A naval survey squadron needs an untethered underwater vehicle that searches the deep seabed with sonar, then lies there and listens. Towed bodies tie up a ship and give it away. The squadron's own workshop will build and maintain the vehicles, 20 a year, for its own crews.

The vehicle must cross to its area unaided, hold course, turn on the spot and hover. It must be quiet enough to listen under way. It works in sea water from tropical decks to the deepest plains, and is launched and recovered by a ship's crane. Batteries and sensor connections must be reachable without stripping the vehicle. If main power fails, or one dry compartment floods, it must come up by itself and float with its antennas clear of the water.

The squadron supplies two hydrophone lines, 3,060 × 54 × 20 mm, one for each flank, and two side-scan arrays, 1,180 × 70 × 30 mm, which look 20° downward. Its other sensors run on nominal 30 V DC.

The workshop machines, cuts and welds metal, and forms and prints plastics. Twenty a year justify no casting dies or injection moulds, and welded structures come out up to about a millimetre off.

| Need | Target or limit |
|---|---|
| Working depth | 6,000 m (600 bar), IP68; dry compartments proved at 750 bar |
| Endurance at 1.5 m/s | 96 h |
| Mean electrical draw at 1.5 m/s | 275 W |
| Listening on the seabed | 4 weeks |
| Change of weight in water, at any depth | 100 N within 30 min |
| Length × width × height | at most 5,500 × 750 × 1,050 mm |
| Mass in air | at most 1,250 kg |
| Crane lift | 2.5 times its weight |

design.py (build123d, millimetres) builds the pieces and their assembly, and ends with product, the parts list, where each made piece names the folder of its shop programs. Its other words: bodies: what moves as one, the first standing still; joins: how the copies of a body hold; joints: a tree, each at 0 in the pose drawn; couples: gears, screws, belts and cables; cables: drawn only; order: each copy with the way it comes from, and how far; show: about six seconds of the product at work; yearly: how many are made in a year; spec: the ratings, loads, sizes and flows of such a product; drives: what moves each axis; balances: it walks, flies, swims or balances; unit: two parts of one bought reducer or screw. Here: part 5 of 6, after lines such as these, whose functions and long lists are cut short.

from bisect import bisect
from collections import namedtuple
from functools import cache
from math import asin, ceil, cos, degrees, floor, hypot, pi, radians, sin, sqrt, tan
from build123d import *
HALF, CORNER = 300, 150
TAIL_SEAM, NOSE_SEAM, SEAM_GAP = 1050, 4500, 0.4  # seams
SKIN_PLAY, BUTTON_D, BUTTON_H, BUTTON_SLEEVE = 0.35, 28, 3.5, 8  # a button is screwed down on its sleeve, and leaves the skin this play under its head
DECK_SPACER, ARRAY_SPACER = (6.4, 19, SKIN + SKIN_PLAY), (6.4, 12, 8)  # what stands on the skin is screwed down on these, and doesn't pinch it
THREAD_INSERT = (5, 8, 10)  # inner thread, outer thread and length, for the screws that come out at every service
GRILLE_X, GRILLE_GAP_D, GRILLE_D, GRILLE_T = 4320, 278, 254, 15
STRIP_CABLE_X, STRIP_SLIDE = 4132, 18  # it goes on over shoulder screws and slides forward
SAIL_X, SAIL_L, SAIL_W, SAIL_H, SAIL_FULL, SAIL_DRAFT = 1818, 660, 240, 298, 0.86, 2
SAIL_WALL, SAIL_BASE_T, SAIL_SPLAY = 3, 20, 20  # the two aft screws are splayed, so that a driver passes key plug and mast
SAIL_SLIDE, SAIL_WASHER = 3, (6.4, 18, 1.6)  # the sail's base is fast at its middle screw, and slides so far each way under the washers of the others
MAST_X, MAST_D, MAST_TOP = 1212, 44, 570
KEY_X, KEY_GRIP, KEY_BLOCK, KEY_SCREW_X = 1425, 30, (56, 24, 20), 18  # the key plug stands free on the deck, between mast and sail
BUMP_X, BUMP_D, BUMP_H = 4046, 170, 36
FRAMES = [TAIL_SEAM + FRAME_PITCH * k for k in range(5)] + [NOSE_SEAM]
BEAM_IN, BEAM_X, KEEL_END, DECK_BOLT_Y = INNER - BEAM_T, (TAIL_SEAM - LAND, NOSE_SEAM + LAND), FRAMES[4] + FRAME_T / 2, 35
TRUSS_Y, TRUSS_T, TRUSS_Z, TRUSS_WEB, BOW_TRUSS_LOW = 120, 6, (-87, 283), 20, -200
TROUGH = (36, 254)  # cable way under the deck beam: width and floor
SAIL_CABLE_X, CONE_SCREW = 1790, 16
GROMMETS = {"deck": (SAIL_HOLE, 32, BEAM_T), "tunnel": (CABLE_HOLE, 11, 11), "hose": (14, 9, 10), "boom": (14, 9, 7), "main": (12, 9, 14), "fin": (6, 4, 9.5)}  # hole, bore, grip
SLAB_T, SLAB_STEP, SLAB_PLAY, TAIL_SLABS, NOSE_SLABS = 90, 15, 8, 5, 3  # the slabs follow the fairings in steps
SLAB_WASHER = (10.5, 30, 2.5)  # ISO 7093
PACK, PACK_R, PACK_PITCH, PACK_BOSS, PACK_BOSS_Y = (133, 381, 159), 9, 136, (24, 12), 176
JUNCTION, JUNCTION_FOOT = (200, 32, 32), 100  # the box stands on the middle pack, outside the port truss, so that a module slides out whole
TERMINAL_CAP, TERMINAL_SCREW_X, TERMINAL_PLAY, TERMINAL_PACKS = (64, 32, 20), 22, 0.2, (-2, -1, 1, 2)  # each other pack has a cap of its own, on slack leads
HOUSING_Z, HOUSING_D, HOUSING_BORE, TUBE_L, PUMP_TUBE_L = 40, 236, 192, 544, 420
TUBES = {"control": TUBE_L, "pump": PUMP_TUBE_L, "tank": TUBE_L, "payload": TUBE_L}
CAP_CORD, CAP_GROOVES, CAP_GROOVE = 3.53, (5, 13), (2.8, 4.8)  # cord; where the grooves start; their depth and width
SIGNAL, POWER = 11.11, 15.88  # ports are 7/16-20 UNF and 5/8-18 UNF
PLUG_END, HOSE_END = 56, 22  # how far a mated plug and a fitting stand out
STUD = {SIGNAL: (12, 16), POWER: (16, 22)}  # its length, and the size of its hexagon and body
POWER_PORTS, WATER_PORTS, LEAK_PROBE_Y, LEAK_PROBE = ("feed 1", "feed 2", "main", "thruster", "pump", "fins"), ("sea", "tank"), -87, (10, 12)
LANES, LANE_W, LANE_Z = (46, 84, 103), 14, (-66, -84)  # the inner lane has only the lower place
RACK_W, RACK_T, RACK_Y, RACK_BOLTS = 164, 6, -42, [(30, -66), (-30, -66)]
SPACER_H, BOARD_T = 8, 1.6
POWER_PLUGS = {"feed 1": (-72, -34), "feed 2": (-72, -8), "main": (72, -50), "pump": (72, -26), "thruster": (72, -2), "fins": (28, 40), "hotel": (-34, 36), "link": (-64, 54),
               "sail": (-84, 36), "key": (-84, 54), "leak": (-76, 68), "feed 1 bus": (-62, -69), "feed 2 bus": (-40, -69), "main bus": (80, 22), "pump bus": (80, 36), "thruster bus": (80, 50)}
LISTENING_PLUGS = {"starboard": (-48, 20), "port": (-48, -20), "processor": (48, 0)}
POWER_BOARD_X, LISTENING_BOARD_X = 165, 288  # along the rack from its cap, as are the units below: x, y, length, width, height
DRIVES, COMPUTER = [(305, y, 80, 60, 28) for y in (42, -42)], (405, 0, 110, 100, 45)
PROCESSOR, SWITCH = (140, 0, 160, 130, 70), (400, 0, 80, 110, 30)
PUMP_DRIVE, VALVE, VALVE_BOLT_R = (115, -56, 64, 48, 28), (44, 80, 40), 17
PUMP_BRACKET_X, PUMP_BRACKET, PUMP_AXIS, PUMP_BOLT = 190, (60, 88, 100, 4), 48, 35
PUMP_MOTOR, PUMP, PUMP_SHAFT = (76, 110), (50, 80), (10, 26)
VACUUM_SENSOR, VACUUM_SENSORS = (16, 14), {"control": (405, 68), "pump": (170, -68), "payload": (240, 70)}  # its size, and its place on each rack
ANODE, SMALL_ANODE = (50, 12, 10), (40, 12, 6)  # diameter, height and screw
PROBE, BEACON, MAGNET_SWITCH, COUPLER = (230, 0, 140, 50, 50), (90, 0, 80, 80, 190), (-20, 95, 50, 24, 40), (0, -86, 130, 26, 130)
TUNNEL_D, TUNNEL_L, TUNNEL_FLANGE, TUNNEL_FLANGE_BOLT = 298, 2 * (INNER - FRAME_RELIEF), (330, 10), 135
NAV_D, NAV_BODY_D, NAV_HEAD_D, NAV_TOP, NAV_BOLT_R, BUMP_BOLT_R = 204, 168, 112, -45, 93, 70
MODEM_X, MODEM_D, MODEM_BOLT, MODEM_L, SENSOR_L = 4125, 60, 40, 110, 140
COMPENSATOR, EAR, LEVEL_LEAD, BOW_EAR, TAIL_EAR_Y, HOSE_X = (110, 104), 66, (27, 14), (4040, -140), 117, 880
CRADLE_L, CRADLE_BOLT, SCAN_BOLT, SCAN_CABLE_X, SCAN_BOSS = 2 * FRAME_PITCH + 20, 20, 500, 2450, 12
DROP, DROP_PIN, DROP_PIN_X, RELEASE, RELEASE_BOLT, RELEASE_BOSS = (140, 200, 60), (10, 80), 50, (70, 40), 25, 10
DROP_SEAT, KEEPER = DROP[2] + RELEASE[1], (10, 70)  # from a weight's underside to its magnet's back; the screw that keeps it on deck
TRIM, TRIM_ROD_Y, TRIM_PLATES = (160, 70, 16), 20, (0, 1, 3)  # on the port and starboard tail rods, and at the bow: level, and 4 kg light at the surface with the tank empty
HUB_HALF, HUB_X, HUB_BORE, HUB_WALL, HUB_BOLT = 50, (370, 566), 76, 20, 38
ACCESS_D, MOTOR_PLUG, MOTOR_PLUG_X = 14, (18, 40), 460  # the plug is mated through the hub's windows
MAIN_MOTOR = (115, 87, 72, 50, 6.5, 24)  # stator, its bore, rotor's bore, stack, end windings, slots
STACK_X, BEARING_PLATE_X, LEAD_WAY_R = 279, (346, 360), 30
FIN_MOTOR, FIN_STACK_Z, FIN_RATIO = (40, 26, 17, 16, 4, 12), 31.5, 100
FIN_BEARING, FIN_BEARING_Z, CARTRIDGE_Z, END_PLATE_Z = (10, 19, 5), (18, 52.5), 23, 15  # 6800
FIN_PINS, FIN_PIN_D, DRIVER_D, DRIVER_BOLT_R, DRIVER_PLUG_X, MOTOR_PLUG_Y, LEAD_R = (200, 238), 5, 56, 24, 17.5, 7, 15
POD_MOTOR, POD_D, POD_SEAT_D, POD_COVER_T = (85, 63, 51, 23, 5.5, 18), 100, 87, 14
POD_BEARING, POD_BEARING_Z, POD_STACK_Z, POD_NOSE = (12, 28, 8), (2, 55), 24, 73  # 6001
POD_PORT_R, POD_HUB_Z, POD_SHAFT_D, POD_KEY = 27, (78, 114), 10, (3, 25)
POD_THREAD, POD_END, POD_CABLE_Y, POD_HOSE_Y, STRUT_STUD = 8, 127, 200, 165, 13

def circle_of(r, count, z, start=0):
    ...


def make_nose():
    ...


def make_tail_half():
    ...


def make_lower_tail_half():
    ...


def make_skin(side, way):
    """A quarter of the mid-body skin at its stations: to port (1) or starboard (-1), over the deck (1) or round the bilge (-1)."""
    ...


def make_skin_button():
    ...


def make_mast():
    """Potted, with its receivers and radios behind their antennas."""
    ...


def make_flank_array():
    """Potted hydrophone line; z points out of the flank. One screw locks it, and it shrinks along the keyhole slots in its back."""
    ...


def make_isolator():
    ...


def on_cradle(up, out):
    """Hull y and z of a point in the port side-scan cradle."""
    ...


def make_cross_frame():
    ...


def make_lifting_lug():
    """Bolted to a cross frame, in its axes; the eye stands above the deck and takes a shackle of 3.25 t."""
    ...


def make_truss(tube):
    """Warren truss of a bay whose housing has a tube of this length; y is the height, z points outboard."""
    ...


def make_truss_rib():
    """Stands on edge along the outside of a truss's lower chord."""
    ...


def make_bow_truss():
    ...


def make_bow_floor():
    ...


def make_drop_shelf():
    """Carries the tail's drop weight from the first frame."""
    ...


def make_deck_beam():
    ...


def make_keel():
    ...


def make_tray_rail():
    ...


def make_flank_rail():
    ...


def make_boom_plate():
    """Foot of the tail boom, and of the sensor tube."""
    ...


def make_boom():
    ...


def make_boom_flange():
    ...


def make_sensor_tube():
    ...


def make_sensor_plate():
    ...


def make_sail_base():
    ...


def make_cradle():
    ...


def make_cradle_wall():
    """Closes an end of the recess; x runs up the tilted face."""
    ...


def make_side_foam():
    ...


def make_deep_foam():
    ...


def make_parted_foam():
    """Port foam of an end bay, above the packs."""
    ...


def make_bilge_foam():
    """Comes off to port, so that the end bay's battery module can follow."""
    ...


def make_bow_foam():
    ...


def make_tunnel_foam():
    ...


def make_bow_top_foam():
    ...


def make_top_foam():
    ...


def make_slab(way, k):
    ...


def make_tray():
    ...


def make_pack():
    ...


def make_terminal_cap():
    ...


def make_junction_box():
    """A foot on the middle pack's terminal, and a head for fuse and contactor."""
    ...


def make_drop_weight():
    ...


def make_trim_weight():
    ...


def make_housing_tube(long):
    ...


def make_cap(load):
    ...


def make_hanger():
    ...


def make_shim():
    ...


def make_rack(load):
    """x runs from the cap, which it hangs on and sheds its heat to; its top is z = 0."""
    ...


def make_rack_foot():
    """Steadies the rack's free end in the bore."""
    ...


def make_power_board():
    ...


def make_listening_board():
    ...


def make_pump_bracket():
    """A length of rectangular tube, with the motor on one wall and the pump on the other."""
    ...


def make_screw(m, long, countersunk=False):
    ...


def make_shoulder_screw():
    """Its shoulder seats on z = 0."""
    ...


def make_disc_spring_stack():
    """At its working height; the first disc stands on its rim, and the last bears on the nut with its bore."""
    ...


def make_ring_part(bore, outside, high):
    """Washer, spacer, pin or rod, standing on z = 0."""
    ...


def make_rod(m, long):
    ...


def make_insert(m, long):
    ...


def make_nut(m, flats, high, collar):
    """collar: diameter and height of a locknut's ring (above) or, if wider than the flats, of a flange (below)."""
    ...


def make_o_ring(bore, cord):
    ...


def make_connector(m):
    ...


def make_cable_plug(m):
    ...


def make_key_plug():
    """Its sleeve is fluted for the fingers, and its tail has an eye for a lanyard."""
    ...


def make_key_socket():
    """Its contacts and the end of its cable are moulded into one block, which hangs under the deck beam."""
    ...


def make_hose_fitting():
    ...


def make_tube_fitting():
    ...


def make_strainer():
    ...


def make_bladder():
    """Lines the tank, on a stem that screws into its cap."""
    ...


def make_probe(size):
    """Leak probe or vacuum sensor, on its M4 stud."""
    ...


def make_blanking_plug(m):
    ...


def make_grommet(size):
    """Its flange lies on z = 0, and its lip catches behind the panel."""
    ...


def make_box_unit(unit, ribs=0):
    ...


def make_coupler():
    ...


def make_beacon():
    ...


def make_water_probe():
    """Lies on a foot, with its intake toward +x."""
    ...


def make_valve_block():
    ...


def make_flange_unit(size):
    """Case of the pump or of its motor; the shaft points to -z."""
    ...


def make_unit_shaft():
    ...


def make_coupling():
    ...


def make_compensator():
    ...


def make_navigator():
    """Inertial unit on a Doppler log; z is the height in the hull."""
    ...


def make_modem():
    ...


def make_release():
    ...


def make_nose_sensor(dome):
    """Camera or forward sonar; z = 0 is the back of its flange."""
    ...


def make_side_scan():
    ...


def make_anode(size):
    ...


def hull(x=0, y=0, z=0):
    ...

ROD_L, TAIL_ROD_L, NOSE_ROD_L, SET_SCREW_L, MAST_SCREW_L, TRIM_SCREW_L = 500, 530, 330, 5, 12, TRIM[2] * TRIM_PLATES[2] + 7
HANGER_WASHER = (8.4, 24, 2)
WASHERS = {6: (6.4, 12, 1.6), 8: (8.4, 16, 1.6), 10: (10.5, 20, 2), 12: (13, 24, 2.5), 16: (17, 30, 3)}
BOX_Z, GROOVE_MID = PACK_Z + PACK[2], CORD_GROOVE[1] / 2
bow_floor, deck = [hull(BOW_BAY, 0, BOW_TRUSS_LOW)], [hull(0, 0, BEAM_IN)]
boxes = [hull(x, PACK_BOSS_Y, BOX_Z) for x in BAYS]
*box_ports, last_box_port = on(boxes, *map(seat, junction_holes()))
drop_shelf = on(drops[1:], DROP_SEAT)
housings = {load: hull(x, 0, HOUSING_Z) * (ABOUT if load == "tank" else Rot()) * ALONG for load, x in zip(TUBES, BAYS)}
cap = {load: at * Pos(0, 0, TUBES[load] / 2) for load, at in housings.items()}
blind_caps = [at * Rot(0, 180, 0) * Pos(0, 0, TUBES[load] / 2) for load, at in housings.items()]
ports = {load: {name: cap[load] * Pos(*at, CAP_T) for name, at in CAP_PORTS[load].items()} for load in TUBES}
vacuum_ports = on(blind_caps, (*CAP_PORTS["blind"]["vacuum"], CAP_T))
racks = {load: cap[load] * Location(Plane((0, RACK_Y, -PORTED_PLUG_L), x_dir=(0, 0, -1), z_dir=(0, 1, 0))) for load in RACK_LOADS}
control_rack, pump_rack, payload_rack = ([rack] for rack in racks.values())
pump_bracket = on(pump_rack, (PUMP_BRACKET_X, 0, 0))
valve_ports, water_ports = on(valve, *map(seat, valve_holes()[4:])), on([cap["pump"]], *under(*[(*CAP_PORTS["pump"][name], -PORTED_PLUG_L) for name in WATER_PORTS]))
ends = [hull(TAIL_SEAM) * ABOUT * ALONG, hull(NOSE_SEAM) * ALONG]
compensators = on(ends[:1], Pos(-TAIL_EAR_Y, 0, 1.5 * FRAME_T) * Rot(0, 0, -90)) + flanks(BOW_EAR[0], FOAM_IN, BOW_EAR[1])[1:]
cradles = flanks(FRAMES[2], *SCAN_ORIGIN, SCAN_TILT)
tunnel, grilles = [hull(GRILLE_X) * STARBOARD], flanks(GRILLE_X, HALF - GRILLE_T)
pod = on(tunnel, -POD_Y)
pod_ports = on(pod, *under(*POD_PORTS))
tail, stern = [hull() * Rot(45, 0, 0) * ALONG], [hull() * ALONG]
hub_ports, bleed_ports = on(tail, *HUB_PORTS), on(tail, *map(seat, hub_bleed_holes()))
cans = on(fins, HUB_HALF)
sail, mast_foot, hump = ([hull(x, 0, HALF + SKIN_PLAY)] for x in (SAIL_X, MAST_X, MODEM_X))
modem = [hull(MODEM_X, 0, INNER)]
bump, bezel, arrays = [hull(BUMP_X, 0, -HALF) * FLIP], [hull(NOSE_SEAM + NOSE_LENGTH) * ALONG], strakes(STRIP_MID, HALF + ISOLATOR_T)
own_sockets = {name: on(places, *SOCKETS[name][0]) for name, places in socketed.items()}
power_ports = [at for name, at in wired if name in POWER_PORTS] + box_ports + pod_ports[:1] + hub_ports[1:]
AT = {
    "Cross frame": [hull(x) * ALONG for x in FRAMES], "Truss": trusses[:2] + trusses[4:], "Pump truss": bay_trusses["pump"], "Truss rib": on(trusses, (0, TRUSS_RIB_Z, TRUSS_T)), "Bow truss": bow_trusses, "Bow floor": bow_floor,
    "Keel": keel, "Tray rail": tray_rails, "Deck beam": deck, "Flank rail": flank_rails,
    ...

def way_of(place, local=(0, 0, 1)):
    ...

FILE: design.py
# Cables lie in the hangers' lanes
#
# Rails
#   Battery, 30 V 60 A: twenty packs, each behind its 35 A fuse -> terminal caps and their leads -> four junction boxes, each with a 20 A fuse and a contactor -> two strings of two boxes -> two feeds of 30 A -> power board.
#     So no feed or jumper (2 x 6 mm2; connectors of 50 A, signal connectors 5 A) gets more than 40 A. The computer shares the 60 A out: the pump runs only while propeller and thruster rest.
#   Main switch: the contactors' coils lie in the key loop, through feeds, power board and key cable to its moulded socket in the deck. With the key plug out, all outside the boxes is dead.
#   Drive, 30 V 60 A: from the battery rail through the power board's switch, and fuses of 40 A (main), 30 A (pump), 20 A (thruster) and 5 A (each fin).
#     The stop switch in the sail latches. It opens that switch, and the safe-torque-off inputs of the three servo drives.
#   Hotel and payload, 30 V: from the battery rail through a fuse of 5 A each; the computer switches the payload. Logic, 5 V and 3.3 V: regulators on each board.
#   Charging, 34 V 30 A: the coupler behind the sail's wall feeds the first junction box through its own fuse, while the key plug is in. The power board sees these 34 V, so its fuses are of the 58 V kind.
#   Emergency, 24 V 1 A: the beacon's own battery. Its pressure switch keeps the release coils dead until the vehicle is 2 m down, and on deck the keeper screws hold the weights.
# Bus: RS485 from the computer, by the hotel lead, to the power board, and from there by a lead each to both feeds (the junction boxes), the three servo drives and the fins.
# Loads
#   Main motor (30 A rated; its drive limits it to 40 A; 3 x 6 mm2) and its Hall sensors: servo drive 2, main cable, hub connector, motor plug.
#   Thruster motor (16 A, 20 A; 3 x 2.5 mm2) and its Hall sensors: servo drive 1, bow cable, pod connector, motor lead.
#   Fin motors (1.5 A, 3.3 A each) and their Hall sensors: a driver board each, on a pair of 0.75 mm2 and of contacts of its own in the fin cable; each board carries its output's angle sensor.
#   Pump motor (25 A, 30 A; 6 mm2), valve coils (two at a time, 0.8 A) and the tank's pressure sensor: pump drive, by the pump cable.
#   Navigator, mast, water probe and the tail compensator's level: computer, by a cable each. Stop switch and beacon: power board, by the sail cable. Release coils (0.4 A each, in parallel): beacon, by the release cable to the tail's and on to the bow's.
#   Leak probes: power board, by a lead, the pump cable and the link cable; a leak reaches the computer and the beacon, which drops the weights.
#   Vacuum sensors: computer, pump drive and processor, by a lead each. The dry housings are closed at 0.7 bar, and the check before a dive reads them with the skin on.
#   Sonar processor, Ethernet switch and listening board: payload rail and Ethernet by the link cable. Flank arrays: switch (all channels) and listening board (their sum).
#     On the seabed, processor and computer stand by. The listening board's wake line, in the processor's lead, starts the processor, and that starts the computer by Ethernet.
#   Side-scan arrays, sonar, camera, modem and the bow compensator's level: processor. No drive has a brake, and nothing has a fan.
# Ballast
#   Sea -> strainer -> valve bridge -> bladder in the tank. Two valves join the pump's inlet to sea or tank, and two its outlet, so that every way in passes two shut seats.
#   Down to 100 m the pump draws from the sea and fills the tank; deeper, the sea runs in through both outlet valves and the flow regulator. At any depth the pump empties the tank.
#   The air behind the bladder rises from 1.1 to 8.6 bar: it feeds the pump, and its pressure gives the level. The tank bears the full sea pressure.
#   A stroke of 11.5 litres, or 116 N, takes 24 minutes either way, and the 4 litres to neutral 8; bracket, rack and cap lead the motor's heat to the sea.
# Oil: a compensator and its hose to the tail hub, which shares its oil with the main motor and the actuators, and one to the thruster's pod.


def run(d, *corners, frame=hull(), finish="black rubber"):
    """A cable through these corners, each rounded to three diameters."""
    points = [(frame * Pos(p)).position for p in corners]
    legs = [(b - a).normalized() for a, b in zip(points, points[1:])]
    through = [(points[0], legs[0])]
    for corner, before, after in zip(points[1:], legs, legs[1:]):
        cut = 3.1 * d * tan(radians(before.get_angle(after)) / 2)
        through += [(corner - before * cut, before), (corner + after * cut, after)]
    return {"d": d, "finish": finish, "through": [["hull", [round(v, 2) for v in p], [round(v, 4) for v in way]] for p, way in [*through, (points[-1], legs[-1])]]}


def end_of(place, long=PLUG_END):
    return tuple((hull().inverse() * place * Pos(0, 0, long)).position)


def at_station(x, point):
    return x, *point[1:]


def lane(x, k, low):
    """A point in lane k from the middle, to port or (negative) to starboard."""
    return x, LANES[abs(k) - 1] * k / abs(k), LANE_Z[low]


NIPPLE, OIL, STEEL_TUBE = COMPENSATOR[1] + 14, "amber plastic", "stainless steel"
control, payload = ({name: end_of(at) for name, at in ports[load].items()} for load in ("control", "payload"))
plug = {name: [end_of(at) for at in places] for name, places in {**own_sockets, "box": box_ports, "hub": hub_ports, "pod": pod_ports, "pump": [ports["pump"]["pump"]]}.items()}
WIRING_X, BOW_X, SAIL_FLOOR, TROUGH_Z, SILL_Z = FRAMES[1] + 30, FRAMES[4] + 30, HALF + SKIN_PLAY + SAIL_BASE_T, TROUGH[1] + 5, BOX_Z + 10
RISERS = {"charge": (SAIL_CABLE_X - 6, 5), "release": (SAIL_CABLE_X - 6, -7), "sail": (SAIL_CABLE_X + 5, -6), "probe": (SAIL_CABLE_X + 5, 5), "mast": (SAIL_CABLE_X + 5, 14), "key": (SAIL_CABLE_X + 5, -14)}
pod_fitting, hub_fitting, pump_fitting, tank_fitting = (end_of(at, HOSE_END) for at in (pod_ports[1], hub_ports[0], ports["pump"]["tank"], ports["tank"]["tank"]))
tail_nipple, bow_nipple = (end_of(at, NIPPLE) for at in compensators)
tail_level, bow_level = (end_of(at * Pos(0, LEVEL_LEAD[0], 0), -LEVEL_LEAD[1]) for at in compensators)


def to_lane(start, x, k, low):
    """Out of a plug, and at station x down to a lane."""
    return start, at_station(x, start), lane(x, k, low)


def jumper(k):
    """Swings inboard through the cross frame's window, which gives it the slack for its plugs."""
    x, aft, fore = FRAMES[k + 1], plug["box"][2 * k + 1], plug["box"][2 * k + 2]
    return run(12, aft, at_station(x - 170, aft), (x - 100, 92, SILL_Z), (x + 100, 92, SILL_Z), at_station(x + 170, fore), fore)


def terminal_lead(box, k):
    """From the cap on pack k toward the box; its bow takes up what the packs, the rails and the lead itself shrink."""
    way, z = k / abs(k), TERMINAL_CAP[2] / 2
    start, end = abs(k) * PACK_PITCH - TERMINAL_CAP[0] / 2, (abs(k) - 1) * PACK_PITCH + (TERMINAL_CAP[0] if abs(k) > 1 else JUNCTION_FOOT) / 2
    bow = [(start, z), (start - 7, z), ((start + end) / 2, z + (start - end) / 10), (end + 7, z), (end, z)]
    return run(12, *[(way * x, 0, high) for x, high in bow], frame=box)


def to_tail_release(x, k):
    """Out of lane k, down behind the first pack, and over the shelf to one side of the magnet's boss."""
    y, turn, boss = lane(0, k, 1)[1], TAIL_SEAM + 14, drop_shelf[0] * Pos(x, 0, 0)
    over = end_of(boss, RELEASE_BOSS + 21)
    return lane(turn, k, 1), (turn, y, -172), (over[0], y, over[2]), over, end_of(boss, RELEASE_BOSS)


def from_box(k, side):
    """Out of a junction box's plug, and under the truss to the inner lane."""
    x, _, z = start = plug["box"][k]
    x += 40 if k % 2 else -40
    return start, at_station(x, start), (x, side * LANES[0], z), lane(x + (90 if k == 0 else -90), side, 1)


def riser(name, *heights):
    return [(*RISERS[name], z) for z in heights]


def to_tail(name, side, end, turn):
    return run(10, *to_lane(control[name], WIRING_X, 2 * side, 0), *to_lane(end, turn, 2 * side, 0)[::-1])


def to_side_scan(side, end):
    (y, z), (y_in, z_in) = on_cradle(0, -SCAN_BOSS), on_cradle(0, -70)
    return run(6, (SCAN_CABLE_X, side * y, z), (SCAN_CABLE_X, side * y_in, z_in), (SCAN_CABLE_X, side * LANES[1], z_in), lane(SCAN_CABLE_X + 60, 2 * side, 1), *to_lane(end, BOW_X - 12, 2 * side, 1)[::-1])


def to_nose(start, end):
    """With a loop in the sensor tube, by which the unit is drawn out to its plug."""
    (x, _, z), y, rise, over = start, end[1], NOSE_SEAM - 14, TUNNEL_D / 2 + 20
    loop = [(x - 25, 0, z), (x - 25, 65, z), (x - 75, 65, z), (x - 75, -65, z), (x - 125, -65, z), (x - 125, y, z), (x - 160, y, z)]
    return run(7, start, *loop, (x - 200, y, 0), (rise, y, 0), (rise, y, over), (GRILLE_X - 130, y, over), at_station(GRILLE_X - 230, end), end)


def to_flank(side, start, end):
    loop = [(215, 0), (215, 120), (160, 120), (160, end[2])]
    return run(7, start, *[(STRIP_CABLE_X, side * y, z) for y, z in loop], at_station(STRIP_CABLE_X, end), end)


def inner_end(frame, port):
    """Where the leads leave a connector's stud."""
    return tuple((frame.inverse() * port * Pos(0, 0, -STUD[POWER if any(port is at for at in power_ports) else SIGNAL][0])).position)


def in_housing(load, port, d, end, lift=0, over=0):
    """From the inside of a connector to a point on the rack; lift: its place in the connector's bore; over: what it must clear."""
    (x, y, z), (start, across, high) = end, inner_end(racks[load], ports[load][port])
    level = max(high + lift, z + 5 * d, over + d)
    return run(d, (start, across, high + lift), (14, across, high + lift), (min(x - 5 * d, 55), y, level), (x, y, level), end, frame=racks[load])


def on_rack(load, d, start, end, high):
    return run(d, start, (*start[:2], high), (*end[:2], high), end, frame=racks[load])


def leak_lead(load, port=None):
    """Round the rack's tab, to the power board or into a connector."""
    z = LEAK_PROBE_Y - RACK_Y
    end = inner_end(racks[load], ports[load][port]) if port else power_plug("leak")
    side = 56 if end[1] > 0 else -56
    last = [(18, end[1], end[2] - 3.6), (end[0], end[1], end[2] - 3.6)] if port else [(18, side, 36), (*end[:2], 36), end]
    return run(2, (LEAK_PROBE[1], 0, z), (20, 0, z), (18, side, z + 20), *last, frame=racks[load])


def top(unit, x=0, y=0):
    return unit[0] + x, unit[1] + y, unit[4]


def power_plug(name):
    return POWER_BOARD_X + POWER_PLUGS[name][0], POWER_PLUGS[name][1], BOARD_TOP


def listening_plug(name):
    return LISTENING_BOARD_X + LISTENING_PLUGS[name][0], LISTENING_PLUGS[name][1], BOARD_TOP


def to_driver(can):
    """With a hairpin in the hub, by which it reaches its board outside."""
    x, y, z = inner_end(can, hub_ports[2])
    deep = 21 - HUB_HALF
    return run(4, (x, y, z + 3), (32, y, z + 3), (8, 13, deep), (-45, 13, deep), (-45, -13, deep), (-15, -13, deep), (DRIVER_PLUG_X, 0, deep), (DRIVER_PLUG_X, 0, DRIVER_TOP), frame=can)

def to_fin_motor(can):
    return run(3, (0, -MOTOR_PLUG_Y, DRIVER_TOP), (0, -MOTOR_PLUG_Y, -22), (0, LEAD_R, -22), (0, LEAD_R, FIN_STACK_Z - FIN_MOTOR[4]), frame=can)


def main_motor_lead(x, y, _):
    """One of three phases, or the Hall sensors' lead; x and y are its place in the bundle."""
    way = LEAD_WAY_R / sqrt(2)
    corners = [(0, 0, MOTOR_PLUG_X), (0, 0, MOTOR_PLUG_X - 25), (way, way, BEARING_PLATE_X[1] + 25), (way, way, BEARING_PLATE_X[0] - 6.5), (33, 33, WINDING_X + 1)]
    return run(3.5, *[(a + x, b + y, z) for a, b, z in corners], frame=tail[0])


def water_line(start, end):
    """From the valve block to the cap; its bend takes up the tolerance."""
    (x, y, _), (_, _, z) = start, end = [tuple((pump_rack[0].inverse() * at * Pos(0, 0, HOSE_END)).position) for at in (start, end)]
    return run(6, start, (x, y, z), end, frame=pump_rack[0], finish=STEEL_TUBE)


BOARD_TOP, DRIVER_TOP, WINDING_X = SPACER_H + BOARD_T, END_PLATE_Z - SPACER_H - BOARD_T, STACK_X + MAIN_MOTOR[3] + MAIN_MOTOR[4]
lead_port, pod_lead = inner_end(tail[0], hub_ports[1]), inner_end(pod[0], pod_ports[0])
(mast_plug,), (probe_plug,), (coupler_plug,), (modem_plug,) = (plug[name] for name in ("Mast", "Water probe", "Charging coupler", "Modem"))
SWITCH_X, SWITCH_Z, VALVE_X = SAIL_X + MAGNET_SWITCH[0], SAIL_FLOOR + MAGNET_SWITCH[4] / 2, PUMP_BRACKET_X - PUMP_BRACKET[0] / 2 - PUMP[1] - VALVE[2] / 2
CABLES = [
    jumper(0), jumper(2), *[terminal_lead(box, k) for box in boxes for k in TERMINAL_PACKS],
    *[run(12, *from_box(k, side), *to_lane(control[name], WIRING_X + 12, side, 1)[::-1]) for name, k, side in (("feed 1", 3, 1), ("feed 2", 4, -1))],
    run(10, *from_box(0, 1), lane(FRAMES[1] - 30, 1, 1), (RISERS["charge"][0], 34, LANE_Z[1]), (RISERS["charge"][0], 34, 170), *riser("charge", 250, SAIL_FLOOR + 80),
        (coupler_plug[0] - 35, RISERS["charge"][1], SAIL_FLOOR + 80), at_station(coupler_plug[0] - 35, coupler_plug), coupler_plug),
    to_tail("main", 1, plug["hub"][1], TAIL_SEAM + 6), to_tail("fins", -1, plug["hub"][2], TAIL_SEAM + 10),
    run(5, *to_lane(control["compensator"], WIRING_X - 8, 3, 0), *to_lane(tail_level, TAIL_SEAM + 20, 3, 0)[::-1]),
    run(12, *to_lane(control["pump"], WIRING_X + 30, 2, 0), *to_lane(plug["pump"][0], plug["pump"][0][0] + 40, 2, 0)[::-1]),
    run(10, *to_lane(control["thruster"], WIRING_X + 40, 3, 0), lane(BOW_X + 60, 3, 0), (4118, 90, 20), (4118, 90, 176), (4118, POD_CABLE_Y, 186),
        (GRILLE_X, POD_CABLE_Y, 186), (GRILLE_X, POD_CABLE_Y, plug["pod"][0][2]), plug["pod"][0]),
    run(8, *to_lane(control["link"], WIRING_X + 35, -3, 0), *to_lane(payload["link"], BOW_X, -3, 0)[::-1]),
    run(8, *to_lane(control["navigator"], WIRING_X + 35, -2, 0), lane(BOW_X + 25, -2, 0), (BOW_X + 40, -LANES[1], 0), (BUMP_X, 0, 0), (BUMP_X, 0, NAV_TOP + 14)),
    run(6, control["mast"], at_station(RISERS["mast"][0], control["mast"]), (RISERS["mast"][0], 96, 125), (RISERS["mast"][0], 96, 180), *riser("mast", 215, TROUGH_Z),
        (MAST_X + 85, RISERS["mast"][1], TROUGH_Z), (MAST_X, 0, TROUGH_Z), mast_plug),
    run(6, control["key"], at_station(RISERS["key"][0], control["key"]), *riser("key", 215, TROUGH_Z), (KEY_X + 160, RISERS["key"][1], TROUGH_Z),
        *[(KEY_X + x, 0, BEAM_IN - KEY_BLOCK[2] / 2) for x in (80, KEY_BLOCK[0] / 2)]),
    run(7, control["sail"], at_station(RISERS["sail"][0], control["sail"]), *riser("sail", 200, SAIL_FLOOR + 20), at_station(SAIL_CABLE_X - 5, plug["Beacon"][0]), plug["Beacon"][0]),
    run(6, control["probe"], at_station(RISERS["probe"][0], control["probe"]), *riser("probe", 200, SAIL_FLOOR + 50), (SAIL_X + 20, 55, SAIL_FLOOR + 70), (SAIL_X + 130, 55, probe_plug[2] + 25),
        (*probe_plug[:2], probe_plug[2] + 25), probe_plug),
    run(4, (SWITCH_X, MAGNET_SWITCH[1] - MAGNET_SWITCH[3] / 2, SWITCH_Z), (SWITCH_X, 50, SWITCH_Z), (SAIL_X + 20, 0, SWITCH_Z), (SAIL_X + BEACON[0] - BEACON[3] / 2, 0, SWITCH_Z)),
    run(6, plug["Beacon"][1], at_station(FRAMES[1], plug["Beacon"][1]), (FRAMES[1], -20, SAIL_FLOOR + 60), *riser("release", SAIL_FLOOR + 20, 250), (RISERS["release"][0], -34, 170),
        (RISERS["release"][0], -34, SILL_Z), (RISERS["release"][0], -LANES[1], SILL_Z), lane(FRAMES[1] - 25, -2, 1), *to_tail_release(5, -2)),
    run(6, *to_tail_release(-5, -3)[::-1], lane(BOW_X + 20, -3, 1), (BUMP_X, -LANES[2], -130), (4150, -70, -168), (GRILLE_X, 0, -168), (GRILLE_X, 0, BOW_TRUSS_LOW + RELEASE_BOSS)),
    to_side_scan(-1, payload["starboard scan"]), to_side_scan(1, payload["port scan"]),
    to_flank(-1, plug["Flank array"][0], payload["starboard array"]), to_flank(1, plug["Flank array"][1], payload["port array"]),
    to_nose(plug["Camera"][0], payload["camera"]), to_nose(plug["Forward sonar"][0], payload["sonar"]),
    run(7, modem_plug, (MODEM_X, 0, 25), (MODEM_X - 60, 0, 25), (MODEM_X - 60, 0, 190), (BOW_X + 40, payload["modem"][1], 190), at_station(BOW_X + 40, payload["modem"]), payload["modem"]),
    run(5, bow_level, (BOW_EAR[0], 94, bow_level[2]), (BOW_X + 15, 80, bow_level[2]), at_station(BOW_X + 15, payload["compensator"]), payload["compensator"]),
    # Oil hoses, and the ballast's tubes
    run(8, tail_nipple, at_station(HOSE_X, tail_nipple), (HOSE_X, 4, 0), at_station(HOSE_X - 120, hub_fitting), hub_fitting, finish=OIL),
    run(8, bow_nipple, (BOW_EAR[0], 272, BOW_EAR[1]), (4152, 262, BOW_EAR[1]), (4152, 262, 40), (4152, POD_HOSE_Y, 100), (4152, POD_HOSE_Y, 182),
        (GRILLE_X, POD_HOSE_Y, 182), (GRILLE_X, POD_HOSE_Y, pod_fitting[2]), pod_fitting, finish=OIL),
    *map(water_line, valve_ports, water_ports),
    run(6, pump_fitting, at_station(pump_fitting[0] + 45, pump_fitting), at_station(tank_fitting[0] - 45, tank_fitting), tank_fitting, finish=STEEL_TUBE),
    # Leads in the oil
    run(8.5, lead_port, (*lead_port[:2], MOTOR_PLUG_X + 73), (0, 0, MOTOR_PLUG_X + 51), (0, 0, MOTOR_PLUG_X + MOTOR_PLUG[1]), frame=tail[0]), *[main_motor_lead(*at) for at in circle_of(2.5, 4, 0, 45)],
    run(7, pod_lead, (*pod_lead[:2], 11), (0, -POD_PORT_R - 7, POD_STACK_Z - POD_MOTOR[4]), frame=pod[0]),
    *map(to_driver, cans), *map(to_fin_motor, cans),
    # Leads in the housings
    *[lead for name in ("feed 1", "feed 2", "pump") for lead in (in_housing("control", name, 9, power_plug(name), 1.5), in_housing("control", name, 3, power_plug(f"{name} bus"), -5))],
    in_housing("control", "fins", 7, power_plug("fins"), over=55), *[in_housing("control", name, 3, power_plug(name)) for name in ("sail", "key")], in_housing("control", "link", 3, power_plug("link"), -2.5),
    in_housing("control", "main", 10, top(DRIVES[1], 20, -12)), in_housing("control", "thruster", 8, top(DRIVES[0], 20), over=82),
    *[in_housing("control", name, 4, top(COMPUTER, -40, y), 2, 98) for name, y in (("link", 32), ("navigator", 16), ("probe", 0), ("mast", -16), ("compensator", -32))],
    *[on_rack("control", d, power_plug(name), end, high) for d, name, end, high in (
        (9, "main", top(DRIVES[1], -10), 62), (7, "thruster", top(DRIVES[0], -20, -16), 54), (5, "hotel", top(COMPUTER, -20, 24), 76), (3, "main bus", top(DRIVES[1], -30, 20), 66), (3, "thruster bus", top(DRIVES[0], -30, 14), 44))],
    leak_lead("control"), leak_lead("pump", "pump"), leak_lead("payload", "link"),
    *[on_rack(load, 2, (*VACUUM_SENSORS[load], VACUUM_SENSOR[1]), end, end[2] + 12)
      for load, end in (("control", top(COMPUTER, 0, 39)), ("pump", top(PUMP_DRIVE, 26, -18)), ("payload", top(PROCESSOR, 70, 54)))],
    *[lead for side, y in (("starboard", 30), ("port", -30)) for lead in (in_housing("payload", f"{side} array", 3, listening_plug(side), -2.5, 92), in_housing("payload", f"{side} array", 4, top(SWITCH, 0, y), 2, 98))],
    *[in_housing("payload", name, 4, top(PROCESSOR, -50, y), 2) for name, y in (("link", 54), ("modem", 40), ("starboard scan", 24), ("camera", 8), ("sonar", -8), ("port scan", -24), ("compensator", -50))],
    on_rack("payload", 3, listening_plug("processor"), top(PROCESSOR, 40), 86), on_rack("payload", 4, top(PROCESSOR, 60, 10), top(SWITCH, -20, 10), 90),
    in_housing("pump", "pump", 9, top(PUMP_DRIVE, -10), 2), on_rack("pump", 9, top(PUMP_DRIVE, 22), (PUMP_BRACKET_X + 90, 0, PUMP_AXIS + PUMP_MOTOR[0] / 2), 118),
    on_rack("pump", 4, top(PUMP_DRIVE, -25, 10), (VALVE_X, -33, PUMP_AXIS + VALVE[0] / 2), 86),
]


# Order of assembly. Ways are in the axes of each copy

X, Y, Z, BELOW, SOUTH = (1, 0, 0), (0, 1, 0), (0, 0, 1), (0, 0, -1), (0, -1, 0)


def put(name, way=Z, travel=60, only=None, singly=False, also=None):
    """Steps for the copies of a piece; those that come from one side go in together. also: the other part of a bought unit."""
    steps = {}
    for k, at in enumerate(AT[name]):
        if only is None or k in only:
            names = [f"{piece}-{k + 1}" for piece in (name, also) if piece]
            steps.setdefault((*way_of(at, way), singly and k), {"put": [], "from": way_of(at, way), "travel": travel})["put"] += names
    return list(steps.values())


def share(name, k, of):
    count = len(AT[name]) // of
    return range(k * count, (k + 1) * count)


def steps_of(rows, k=0, of=1):
    """Rows of (piece, way, travel) for the k-th of several equal sub-assemblies."""
    return [step for name, *rest in rows for step in put(name, *rest, only=share(name, k, of))]


def bearing(name, way, travel, index):
    return put(f"{name} inner", way, travel, [index], also=f"{name} outer")


def group(name, steps):
    return [{"group": name, "steps": steps}]


def fit(name, place, way, travel):
    return [{"put": [f"@{name}"], "from": way_of(place, way), "travel": travel}]


def actuator(k):
    can, four = cans[k], lambda *rows: steps_of(rows, k, 4)
    rotor = group(f"fin rotor {k + 1}", four(("Fin rotor shaft",), ("Fin rotor", BELOW)))
    motor = group(f"fin motor {k + 1}", [
        *four(("Motor cartridge",)), *bearing("Fin motor bearing", BELOW, 50, 2 * k + 1), *put("Fin stator", BELOW, only=[k], also="Fin windings"), *fit(f"fin rotor {k + 1}", can, BELOW, 70),
        *bearing("Fin motor bearing", BELOW, 20, 2 * k), *four(("Fin wave washer", BELOW, 20), ("End plate", BELOW), ("Lead grommet", Z, 20), ("Wave generator", BELOW), ("Generator screw", Z, 40))])
    output = group(f"fin output {k + 1}", four(("Stock",), ("Flexspline",), ("Cup screw",), ("Encoder rod", BELOW, 100)) + bearing("Stock bearing", Z, 170, 2 * k))
    return rotor + motor + output + group(f"actuator {k + 1}", [
        *four(("Actuator can",), ("Stop pin", BELOW, 70)), *fit(f"fin output {k + 1}", can, BELOW, 220), *bearing("Stock bearing", Z, 130, 2 * k + 1),
        *four(("Stock circlip", Z, 130), ("Stock seal", BELOW, 130), ("Circular spline", Z, 100)), *fit(f"fin motor {k + 1}", can, BELOW, 100),
        *four(("Tie screw", Z, 100), ("Encoder magnet",), ("Driver spacer",), ("Driver board",), ("Driver screw",)),
        *put("Can O-ring", BELOW, 70, [2 * k]), *four(("Can sleeve", BELOW, 80)), *put("Can O-ring", BELOW, only=[2 * k + 1])])


def among(name, places):
    return [k for k, at in enumerate(AT[name]) if any(at is place for place in places)]


def plugged(places, travel=60):
    return [step for name in ("Signal connector", "Power connector", "Hose fitting", "Tube fitting", "Strainer", "Blanking plug", "Box plug") for step in put(name, Z, travel, among(name, places))]


def mated(places, *path, travel=40):
    """The cables' plugs go on along the ports' axis, after the moves that bring them there."""
    steps = {}
    for name in ("Signal plug", "Power plug"):
        for k in among(name, places):
            way = way_of(AT[name][k], (0, 0, travel))
            steps.setdefault(tuple(way), {"put": [], "path": [way, *path]})["put"].append(f"{name}-{k + 1}")
    return list(steps.values())


def with_plug(name, k=0):
    """A unit is plugged outside, on the slack of its cable."""
    return group(f"{name.lower()} {k + 1}", put(name, only=[k]) + mated(own_sockets[name][k:k + 1]))


def anodes_on(only):
    return put("Small anode", Z, 30, only) + put("Small anode screw", Z, 30, only)


def housing(load, contents):
    k, tube = list(TUBES).index(load), "Pump tube" if load == "pump" else "Housing tube"
    rings = lambda end: put("Cap O-ring", BELOW, only=share("Cap O-ring", 2 * k + end, 8))
    inside = group(f"{load} insert", [*put(f"{load.title()} cap"), *rings(0), *contents, *plugged(ports[load].values()), *anodes_on([8 + k])])
    blind = group(f"blind cap {k + 1}", [*put("Blind cap", only=[k]), *rings(1), *plugged(vacuum_ports[k:k + 1]), *anodes_on([k])])
    return inside + blind + group(f"{load} housing", [
        *put(tube, only=among(tube, [housings[load]])), *fit(f"{load} insert", cap[load], Z, TUBES[load] + 20), *fit(f"blind cap {k + 1}", blind_caps[k], Z, 60),
        *steps_of([("Cap screw",), ("Hanger",), ("Hanger washer",), ("Hanger bolt",)], k, 4)])


def racked(load):
    k = list(racks).index(load)
    return [*put("Leak probe", Z, 20, [k]), *put(f"{load.title()} rack", X), *steps_of([("Rack foot", BELOW), ("Rack screw", Z, 20), ("Vacuum sensor", Z, 20)], k, 3)]


def loaded(names, board, screws, posts):
    return [*(step for name in names for step in put(name)), *put("Unit screw", only=screws), *put("Board spacer", only=posts), *put(board), *put("Board screw", only=posts)]


PUMP_UNIT = group("pump unit", [
    *put("Pump bracket"), *put("Pump motor", also="Pump motor shaft"), {"put": ["Pump coupling-1"], "path": [way_of(pump_bracket[0], (-11, 0, 0)), way_of(pump_bracket[0], (0, 80, 0))]},
    *put("Pump", also="Pump shaft"), *put("Pump screw", Z, 20), *put("Coupling screw"), *put("Valve block"), *put("Valve screw"), *plugged(valve_ports)])
HOUSINGS = [
    *housing("control", racked("control") + loaded(["Servo drive", "Vehicle computer"], "Power board", range(6), range(9))), *PUMP_UNIT,
    *housing("pump", [*plugged(water_ports, 30), *racked("pump"), *fit("pump unit", pump_rack[0], Z, 150), *put("Pump drive", SOUTH, 80), *put("Unit screw", only=(6, 7)), *put("Bracket screw")]),
    *housing("tank", put("Bladder")),
    *housing("payload", racked("payload") + loaded(["Sonar processor", "Ethernet switch"], "Listening board", range(8, 12), range(9, 13))),
]
THRUSTER = [
    *group("pod rotor", steps_of([("Pod shaft",), ("Pod rotor", BELOW)])), *group("pod cover", [*put("Pod cover"), *put("Pod O-ring"), *put("Pod wave washer", Z, 20), *plugged(pod_ports)]),
    *group("pod", [*put("Pod case"), *bearing("Pod bearing", BELOW, 70, 1), *put("Bearing retainer", BELOW, 70), *put("Retainer screw", Z, 70), *put("Pod stator", BELOW, also="Pod windings"),
                   *fit("pod rotor", pod[0], BELOW, 140), *bearing("Pod bearing", BELOW, 30, 0), *fit("pod cover", pod[0], BELOW, 40),
                   *steps_of([("Pod screw",), ("Pod shim", Z, 80), ("Pod sleeve", Z, 80), ("Pod seal", BELOW), ("Thruster collar",), ("Thruster key",), ("Thruster propeller",),
                              ("Thruster washer",), ("Thruster nut",), ("Strut",)]), *mated(pod_ports)]),
    *group("thruster", [*put("Tunnel"), *put("Throat", Z, 320), *put("Tunnel flange", Z, 200), *fit("pod", tunnel[0], BELOW, 360), *put("Strut screw"), *put("Grille lug", Z, 40)]),
]
TAIL_DRIVE = [
    *[step for k in range(4) for step in actuator(k)],
    *group("main rotor", steps_of([("Propeller shaft",), ("Rotor hub", Z, 100), ("Main rotor", Z, 100)])), *group("seal carrier", steps_of([("Seal carrier",), ("Main seal", BELOW), ("Carrier O-ring",)])),
    *group("main motor", [*put("Motor case"), *put("Main stator", Z, 120, also="Main windings"), *fit("main rotor", tail[0], Z, 350), *bearing("Thrust bearing", BELOW, 160, 1), *bearing("Thrust bearing", BELOW, 160, 0),
                          *put("Shaft circlip", BELOW, 130), *put("Main sleeve", BELOW, 130), *fit("seal carrier", tail[0], BELOW, 130), *put("Carrier screw"), *bearing("Tail bearing", Z, 40, 0),
                          *put("Bearing plate"), *put("Motor grommet", Z, 20)]),
    *group("tail drive", [*put("Tail hub"), *put("Hub dowel", Z, 30), *plugged(hub_ports + bleed_ports), *anodes_on(range(4, 8)), *put("Motor plug", BELOW, 150), *put("Case O-ring", BELOW),
                          *fit("main motor", tail[0], BELOW, 60), *put("Case screw", Z, 30), *[step for k in range(4) for step in fit(f"actuator {k + 1}", cans[k], Z, 60)], *put("Can screw", Z, 90),
                          *mated(hub_ports)]),
]
MODULES = [step for k in range(4) for step in group(f"battery module {k + 1}", steps_of([("Battery tray",), ("Battery pack",), ("Junction box",), ("Junction screw",), ("Terminal cap",), ("Terminal screw",)], k, 4)
                                                    + plugged([*box_ports, last_box_port][2 * k:2 * k + 2], 30))]
CRADLES = [step for k in range(2) for step in group(f"side scan {k + 1}", steps_of([("Cradle",), ("Cradle wall", Y), ("Side-scan array",), ("Side-scan washer",), ("Side-scan screw",)], k, 2))]
ENDS = [*group("boom", [*put("Boom plate", only=[0]), *put("Boom"), *put("Boom flange", BELOW), *put("Boom grommet", Z, 20)]), *group("sensor tube", [*put("Boom plate", only=[1]), *put("Sensor tube"), *put("Sensor plate")]),
        *group("drop shelf", [*put("Drop shelf"), *steps_of([("Drop pin", BELOW, 90), ("Release magnet", BELOW, 90)], 1, 2), *put("Floor screw", Z, 40, (6, 7))]),
        *group("deck", steps_of([("Deck beam",), ("Key socket", BELOW), ("Key screw",), ("Deck grommet", Z, 20)])),
        *group("sail base", steps_of([("Sail base",), ("Beacon",), ("Stop switch",), ("Charging coupler",), ("Water probe",), ("Beacon screw",)])),
        *[step for unit in (("Mast",), ("Modem",), ("Camera",), ("Forward sonar",), ("Flank array", 0), ("Flank array", 1)) for step in with_plug(*unit)]]
STERN_PLATES = sum(TRIM_PLATES[:2])
ORDER = [
    *HOUSINGS, *THRUSTER, *TAIL_DRIVE, *MODULES, *CRADLES, *ENDS,
    # Frame
    *steps_of([("Cross frame", Y), ("Keel",), ("Tray rail",), ("Truss", Z, 200), ("Pump truss", Z, 200), ("Truss rib", Z, 200)]), *put("Bow truss", Z, 200, [0]), *put("Bow truss", BELOW, 200, [1]),
    *steps_of([("Bow floor", Z, 520), ("Thread insert", Z, 20), ("Anode", Z, 30), ("Anode screw", Z, 40), ("Lifting lug", Y, 100), ("Lug screw", Z, 40)]),
    # Tail and nose frames; the hub's screws go in from the empty first bay
    *fit("boom", ends[0], Z, 60), *fit("sensor tube", ends[1], Z, 60), *put("Plate screw"), *put("Compensator", Z, 200, [0]), *put("Compensator screw", only=(0, 1)),
    *fit("drop shelf", hull(), (-1, 0, 0), 60), *put("Shelf screw", Z, 30),
    *[step for k in range(TAIL_SLABS) for step in put(f"Tail foam {k + 1}", Z, 500)], *[step for k in range(NOSE_SLABS) for step in put(f"Nose foam {k + 1}", Z, 450)],
    *put("Tail rod", Z, 530), *put("Nose rod", Z, 420), *put("Trim weight", Z, 100, range(STERN_PLATES), singly=True),
    *put("End rod washer", Z, 80), *put("Disc spring stack", Z, 80), *put("End rod nut", Z, 80),
    *fit("tail drive", tail[0], BELOW, 100), *put("Boom screw", Z, 520),
    # Bow bay
    *steps_of([("Drop pin", BELOW, 120), ("Release magnet", BELOW, 120)], 0, 2), *put("Navigator", BELOW, 290), *put("Floor screw", Z, 40, range(6)),
    *fit("thruster", tunnel[0], Z, 600), *put("Tunnel screw"), *put("Tunnel grommet", Z, 20), *put("Hose grommet", Z, 20), *put("Compensator", Z, 200, [1]), *put("Compensator screw", only=(2, 3)),
    *put("Trim weight", Z, 200, range(STERN_PLATES, sum(TRIM_PLATES)), singly=True), *put("Trim screw"),
    # Batteries, housings and their cables
    *[step for k in range(4) for step in fit(f"battery module {k + 1}", hull(), Y, 520)], *put("Pack screw"),
    *[step for k in range(2) for step in fit(f"side scan {k + 1}", cradles[k], Z, 120)], *put("Cradle screw"),
    *[step for load in TUBES for step in fit(f"{load} housing", hull(), Z, 420)], *put("Hanger shim", Y, 330), *put("Hanger screw"),
    *[step for load in TUBES for step in mated(ports[load].values(), [0, 0, 340], travel=40 if load == "pump" else 72)], *mated(box_ports, [0, 0, 25], [0, 15, 0], [0, 0, 395]),  # round the trusses' ribs
    # Foam
    *steps_of([("Top foam", Z, 220), ("Deep foam", Z, 200), ("Parted foam", Z, 200), ("Foam insert",), ("Bilge foam", Z, 200), ("Foam washer", Z, 220), ("Foam screw", Z, 220), ("Side foam", Z, 200), ("Bow foam", Z, 200), ("Tunnel foam", Z, 200), ("Bow top foam", Z, 120), ("Cross rod", Z, 560),
               ("Cross rod nut", Z, 80)]), *fit("deck", deck[0], Z, 80), *put("Flank rail"), *put("Beam screw"),
    # What stands on the deck; the skin comes and goes under it
    *put("Deck spacer"), *fit("modem 1", modem[0], Z, 190),
    *steps_of([("Modem screw",), ("Hump", Z, 120), ("Mast foot",), ("Mast insert",), ("Cover washer", Z, 130), ("Cover screw", Z, 130)]), *fit("mast 1", mast_foot[0], Z, 110),
    *steps_of([("Mast screw",), ("Bump",), ("Bump screw",)]), *fit("sail base", sail[0], Z, 60), *put("Sail base washer"), *put("Sail base screw"),
    *mated(own_sockets["Beacon"] + own_sockets["Water probe"] + own_sockets["Charging coupler"]), *put("Sail", Z, 240), *put("Sail screw"),
    # Skin and fittings; the bilge panels go on last, and come off with nothing else moved
    *steps_of([("Ring", BELOW, 220), ("Ring insert",), ("Ring screw",), ("Array stud",), ("Array spacer",), ("Starboard skin", SOUTH, 320), ("Port skin", Y, 320), ("Nose", X, 480),
               ("Tail half", Z, 360), ("Lower tail half", Z, 360), ("Grille",), ("Grille screw",), ("Isolator",)]),
    *[{"put": [f"@flank array {k + 1}"], "path": [[-STRIP_SLIDE, 0, 0], way_of(at, (0, 0, 80))]} for k, at in enumerate(arrays)], *put("Array screw"),
    *fit("camera 1", stern[0], Z, 250), *fit("forward sonar 1", stern[0], Z, 250), *steps_of([("Bezel", Z, 80), ("Bezel washer",), ("Bezel screw", Z, 90)]),
    *steps_of([("Drop weight", BELOW, 80), ("Keeper screw", Z, 80), ("Starboard bilge panel", BELOW, 340), ("Port bilge panel", BELOW, 340), ("Skin screw", Z, 30), ("Skin button", Z, 30),
               ("Sliding screw", Z, 30), ("Fin", Z, 140), ("Fin pin",), ("Thrust washer", BELOW, 100), ("Propeller key", Z, 20), ("Propeller", BELOW, 100),
               ("Propeller washer",), ("Propeller nut",), ("Spinner", BELOW), ("Key plug", Z, 80)]),
]


if __name__ == "__main__":
    assembly = Compound(children=[
        *[at * make_cross_frame() for at in AT["Cross frame"]],  # Cross frame
        *[at * make_truss(TUBE_L) for at in AT["Truss"]],  # Truss
        *[at * make_truss(PUMP_TUBE_L) for at in AT["Pump truss"]],  # Pump truss
        *[at * make_truss_rib() for at in AT["Truss rib"]],  # Truss rib
        *[at * make_bow_truss() for at in AT["Bow truss"]],  # Bow truss
        *[at * make_bow_floor() for at in AT["Bow floor"]],  # Bow floor
        *[at * make_keel() for at in AT["Keel"]],  # Keel
        *[at * make_tray_rail() for at in AT["Tray rail"]],  # Tray rail
        *[at * make_ring_part(*THREAD_INSERT) for at in AT["Thread insert"]],  # Thread insert
        *[at * make_deck_beam() for at in AT["Deck beam"]],  # Deck beam
        *[at * make_flank_rail() for at in AT["Flank rail"]],  # Flank rail
        *[at * make_screw(6, 20, True) for at in AT["Beam screw"]],  # Beam screw
        *[at * make_lifting_lug() for at in AT["Lifting lug"]],  # Lifting lug
        *[at * make_screw(10, 25) for at in AT["Lug screw"]],  # Lug screw
        *[at * make_grommet(GROMMETS["deck"]) for at in AT["Deck grommet"]],  # Deck grommet
        *[at * make_grommet(GROMMETS["boom"]) for at in AT["Boom grommet"]],  # Boom grommet
        *[at * make_anode(ANODE) for at in AT["Anode"]],  # Anode
        *[at * make_screw(10, 25, True) for at in AT["Anode screw"]],  # Anode screw
        *[at * make_anode(SMALL_ANODE) for at in AT["Small anode"]],  # Small anode
        *[at * make_screw(6, 20, True) for at in AT["Small anode screw"]],  # Small anode screw
        *[at * make_boom_plate() for at in AT["Boom plate"]],  # Boom plate
        *[at * make_screw(10, 25, True) for at in AT["Plate screw"]],  # Plate screw
        *[at * make_boom() for at in AT["Boom"]],  # Boom
        *[at * make_boom_flange() for at in AT["Boom flange"]],  # Boom flange
        *[at * make_screw(8, 25) for at in AT["Boom screw"]],  # Boom screw
        *[at * make_sensor_tube() for at in AT["Sensor tube"]],  # Sensor tube
        *[at * make_sensor_plate() for at in AT["Sensor plate"]],  # Sensor plate
        *[at * make_tray() for at in AT["Battery tray"]],  # Battery tray
        *[at * make_pack() for at in AT["Battery pack"]],  # Battery pack
        *[at * make_junction_box() for at in AT["Junction box"]],  # Junction box
        *[at * make_screw(6, 45, True) for at in AT["Junction screw"]],  # Junction screw
        *[at * make_terminal_cap() for at in AT["Terminal cap"]],  # Terminal cap
        *[at * make_screw(6, 35, True) for at in AT["Terminal screw"]],  # Terminal screw
        *[at * make_screw(6, 35, True) for at in AT["Pack screw"]],  # Pack screw
        *[at * make_housing_tube(TUBE_L) for at in AT["Housing tube"]],  # Housing tube
        *[at * make_housing_tube(PUMP_TUBE_L) for at in AT["Pump tube"]],  # Pump tube
        *[at * make_cap("control") for at in AT["Control cap"]],  # Control cap
        *[at * make_cap("pump") for at in AT["Pump cap"]],  # Pump cap
        *[at * make_cap("tank") for at in AT["Tank cap"]],  # Tank cap
        *[at * make_cap("payload") for at in AT["Payload cap"]],  # Payload cap
        *[at * make_cap("blind") for at in AT["Blind cap"]],  # Blind cap
        *[at * make_o_ring(188, CAP_CORD) for at in AT["Cap O-ring"]],  # Cap O-ring
        *[at * make_screw(6, 40) for at in AT["Cap screw"]],  # Cap screw
        *[at * make_hanger() for at in AT["Hanger"]],  # Hanger
        *[at * make_ring_part(*HANGER_WASHER) for at in AT["Hanger washer"]],  # Hanger washer
        *[at * make_screw(8, 35) for at in AT["Hanger bolt"]],  # Hanger bolt
        *[at * make_shim() for at in AT["Hanger shim"]],  # Hanger shim
        *[at * make_screw(6, 20, True) for at in AT["Hanger screw"]],  # Hanger screw
        *[at * make_rack("control") for at in AT["Control rack"]],  # Control rack
        *[at * make_rack("pump") for at in AT["Pump rack"]],  # Pump rack
        *[at * make_rack("payload") for at in AT["Payload rack"]],  # Payload rack
        *[at * make_rack_foot() for at in AT["Rack foot"]],  # Rack foot
        *[at * make_screw(5, 16) for at in AT["Rack screw"]],  # Rack screw
        *[at * make_screw(4, 12) for at in AT["Unit screw"]],  # Unit screw
        *[at * make_screw(4, 10) for at in AT["Bracket screw"]],  # Bracket screw
        *[at * make_probe(LEAK_PROBE) for at in AT["Leak probe"]],  # Leak probe
        *[at * make_probe(VACUUM_SENSOR) for at in AT["Vacuum sensor"]],  # Vacuum sensor
        *[at * make_power_board() for at in AT["Power board"]],  # Power board
        *[at * make_listening_board() for at in AT["Listening board"]],  # Listening board
        *[at * make_ring_part(3.2, 6, SPACER_H) for at in AT["Board spacer"]],  # Board spacer
        *[at * make_screw(3, 14) for at in AT["Board screw"]],  # Board screw
        *[at * make_box_unit(DRIVES[0]) for at in AT["Servo drive"]],  # Servo drive
        *[at * make_box_unit(COMPUTER, 10) for at in AT["Vehicle computer"]],  # Vehicle computer
        *[at * make_box_unit(PROCESSOR, 12) for at in AT["Sonar processor"]],  # Sonar processor
        *[at * make_box_unit(SWITCH) for at in AT["Ethernet switch"]],  # Ethernet switch
        *[at * make_box_unit(PUMP_DRIVE) for at in AT["Pump drive"]],  # Pump drive
        *[at * make_valve_block() for at in AT["Valve block"]],  # Valve block
        *[at * make_screw(5, 50) for at in AT["Valve screw"]],  # Valve screw
        *[at * make_pump_bracket() for at in AT["Pump bracket"]],  # Pump bracket
        *[at * make_flange_unit(PUMP_MOTOR) for at in AT["Pump motor"]],  # Pump motor
        *[at * make_unit_shaft() for at in AT["Pump motor shaft"]],  # Pump motor shaft
        *[at * make_flange_unit(PUMP) for at in AT["Pump"]],  # Pump
        *[at * make_unit_shaft() for at in AT["Pump shaft"]],  # Pump shaft
        *[at * make_coupling() for at in AT["Pump coupling"]],  # Pump coupling
        *[at * make_rod(4, 10) for at in AT["Coupling screw"]],  # Coupling screw
        *[at * make_screw(4, 12) for at in AT["Pump screw"]],  # Pump screw
        *[at * make_bladder() for at in AT["Bladder"]],  # Bladder
        *[at * make_strainer() for at in AT["Strainer"]],  # Strainer
        *[at * make_water_probe() for at in AT["Water probe"]],  # Water probe
        *[at * make_connector(SIGNAL) for at in AT["Signal connector"]],  # Signal connector
        *[at * make_cable_plug(SIGNAL) for at in AT["Signal plug"]],  # Signal plug
        *[at * make_key_socket() for at in AT["Key socket"]],  # Key socket
        *[at * make_screw(5, 20, True) for at in AT["Key screw"]],  # Key screw
        *[at * make_key_plug() for at in AT["Key plug"]],  # Key plug
        *[at * make_connector(POWER) for at in AT["Power connector"]],  # Power connector
        *[at * make_cable_plug(POWER) for at in AT["Power plug"]],  # Power plug
        *[at * make_hose_fitting() for at in AT["Hose fitting"]],  # Hose fitting
        *[at * make_tube_fitting() for at in AT["Tube fitting"]],  # Tube fitting
        *[at * make_blanking_plug(SIGNAL) for at in AT["Blanking plug"]],  # Blanking plug
        *[at * make_blanking_plug(POWER) for at in AT["Box plug"]],  # Box plug
        *[at * make_deep_foam() for at in AT["Deep foam"]],  # Deep foam
        *[at * make_parted_foam() for at in AT["Parted foam"]],  # Parted foam
        *[at * make_bilge_foam() for at in AT["Bilge foam"]],  # Bilge foam
        *[at * make_insert(6, 12) for at in AT["Foam insert"]],  # Foam insert
        *[at * make_ring_part(*SAIL_WASHER) for at in AT["Foam washer"]],  # Foam washer
        *[at * make_screw(6, 40) for at in AT["Foam screw"]],  # Foam screw
        *[at * make_side_foam() for at in AT["Side foam"]],  # Side foam
        *[at * make_bow_foam() for at in AT["Bow foam"]],  # Bow foam
        *[at * make_top_foam() for at in AT["Top foam"]],  # Top foam

        *[at * make_tunnel_foam() for at in AT["Tunnel foam"]],  # Tunnel foam
        *[at * make_bow_top_foam() for at in AT["Bow top foam"]],  # Bow top foam
        *[at * make_rod(10, ROD_L) for at in AT["Cross rod"]],  # Cross rod
        *[at * make_nut(10, 15, 10, (21.8, 1.5)) for at in AT["Cross rod nut"]],  # Cross rod nut
        *[at * make_slab(-1, 0) for at in AT["Tail foam 1"]],  # Tail foam 1
        *[at * make_slab(-1, 1) for at in AT["Tail foam 2"]],  # Tail foam 2
        *[at * make_slab(-1, 2) for at in AT["Tail foam 3"]],  # Tail foam 3
        *[at * make_slab(-1, 3) for at in AT["Tail foam 4"]],  # Tail foam 4
        *[at * make_slab(-1, 4) for at in AT["Tail foam 5"]],  # Tail foam 5
        *[at * make_slab(1, 0) for at in AT["Nose foam 1"]],  # Nose foam 1
        *[at * make_slab(1, 1) for at in AT["Nose foam 2"]],  # Nose foam 2
        *[at * make_slab(1, 2) for at in AT["Nose foam 3"]],  # Nose foam 3
        *[at * make_rod(10, TAIL_ROD_L) for at in AT["Tail rod"]],  # Tail rod
        *[at * make_rod(10, NOSE_ROD_L) for at in AT["Nose rod"]],  # Nose rod
        *[at * make_ring_part(*SLAB_WASHER) for at in AT["End rod washer"]],  # End rod washer
        *[at * make_disc_spring_stack() for at in AT["Disc spring stack"]],  # Disc spring stack
        *[at * make_nut(10, 15, 10, (21.8, 1.5)) for at in AT["End rod nut"]],  # End rod nut
        *[at * make_trim_weight() for at in AT["Trim weight"]],  # Trim weight
        *[at * make_screw(5, TRIM_SCREW_L) for at in AT["Trim screw"]],  # Trim screw
        *[at * make_release() for at in AT["Release magnet"]],  # Release magnet
        *[at * make_drop_weight() for at in AT["Drop weight"]],  # Drop weight
        *[at * make_screw(*KEEPER, True) for at in AT["Keeper screw"]],  # Keeper screw
        *[at * make_drop_shelf() for at in AT["Drop shelf"]],  # Drop shelf
        *[at * make_screw(8, 20, True) for at in AT["Shelf screw"]],  # Shelf screw
        *[at * make_ring_part(0, *DROP_PIN) for at in AT["Drop pin"]],  # Drop pin
        *[at * make_screw(6, 20) for at in AT["Floor screw"]],  # Floor screw
        *[at * make_compensator() for at in AT["Compensator"]],  # Compensator
        *[at * make_screw(5, 12) for at in AT["Compensator screw"]],  # Compensator screw
        *[at * make_navigator() for at in AT["Navigator"]],  # Navigator
        *[at * make_modem() for at in AT["Modem"]],  # Modem
        *[at * make_screw(5, 14) for at in AT["Modem screw"]],  # Modem screw
        *[at * make_nose_sensor(10) for at in AT["Camera"]],  # Camera
        *[at * make_nose_sensor(3) for at in AT["Forward sonar"]],  # Forward sonar
        *[at * make_cradle() for at in AT["Cradle"]],  # Cradle
        *[at * make_screw(6, 16) for at in AT["Cradle screw"]],  # Cradle screw
        *[at * make_cradle_wall() for at in AT["Cradle wall"]],  # Cradle wall
        *[at * make_side_scan() for at in AT["Side-scan array"]],  # Side-scan array
        *[at * make_ring_part(*WASHERS[6]) for at in AT["Side-scan washer"]],  # Side-scan washer
        *[at * make_screw(6, 16) for at in AT["Side-scan screw"]],  # Side-scan screw
        *[at * make_isolator() for at in AT["Isolator"]],  # Isolator
        *[at * make_flank_array() for at in AT["Flank array"]],  # Flank array
        *[at * make_shoulder_screw() for at in AT["Array stud"]],  # Array stud
        *[at * make_ring_part(*ARRAY_SPACER) for at in AT["Array spacer"]],  # Array spacer
        *[at * make_screw(6, 35, True) for at in AT["Array screw"]],  # Array screw
        *[at * make_beacon() for at in AT["Beacon"]],  # Beacon
        *[at * make_box_unit(MAGNET_SWITCH) for at in AT["Stop switch"]],  # Stop switch
        *[at * make_coupler() for at in AT["Charging coupler"]],  # Charging coupler
        *[at * make_screw(4, 30, True) for at in AT["Beacon screw"]],  # Beacon screw
        *[at * make_mast() for at in AT["Mast"]],  # Mast
        *[at * make_insert(6, 12) for at in AT["Mast insert"]],  # Mast insert
        *[at * make_rod(6, MAST_SCREW_L) for at in AT["Mast screw"]],  # Mast screw
        *[at * make_skin(-1, 1) for at in AT["Starboard skin"]],  # Starboard skin
        *[at * make_skin(1, 1) for at in AT["Port skin"]],  # Port skin
        *[at * make_skin(-1, -1) for at in AT["Starboard bilge panel"]],  # Starboard bilge panel
        *[at * make_skin(1, -1) for at in AT["Port bilge panel"]],  # Port bilge panel
        *[at * make_nose() for at in AT["Nose"]],  # Nose
        *[at * make_tail_half() for at in AT["Tail half"]],  # Tail half
        *[at * make_lower_tail_half() for at in AT["Lower tail half"]],  # Lower tail half
        *[at * make_screw(5, 14, True) for at in AT["Skin screw"]],  # Skin screw
        *[at * make_skin_button() for at in AT["Skin button"]],  # Skin button
        *[at * make_screw(5, 18, True) for at in AT["Sliding screw"]],  # Sliding screw
        *[at * make_ring_part(*DECK_SPACER) for at in AT["Deck spacer"]],  # Deck spacer
        *[at * make_sail_base() for at in AT["Sail base"]],  # Sail base
        *[at * make_ring_part(*SAIL_WASHER) for at in AT["Sail base washer"]],  # Sail base washer
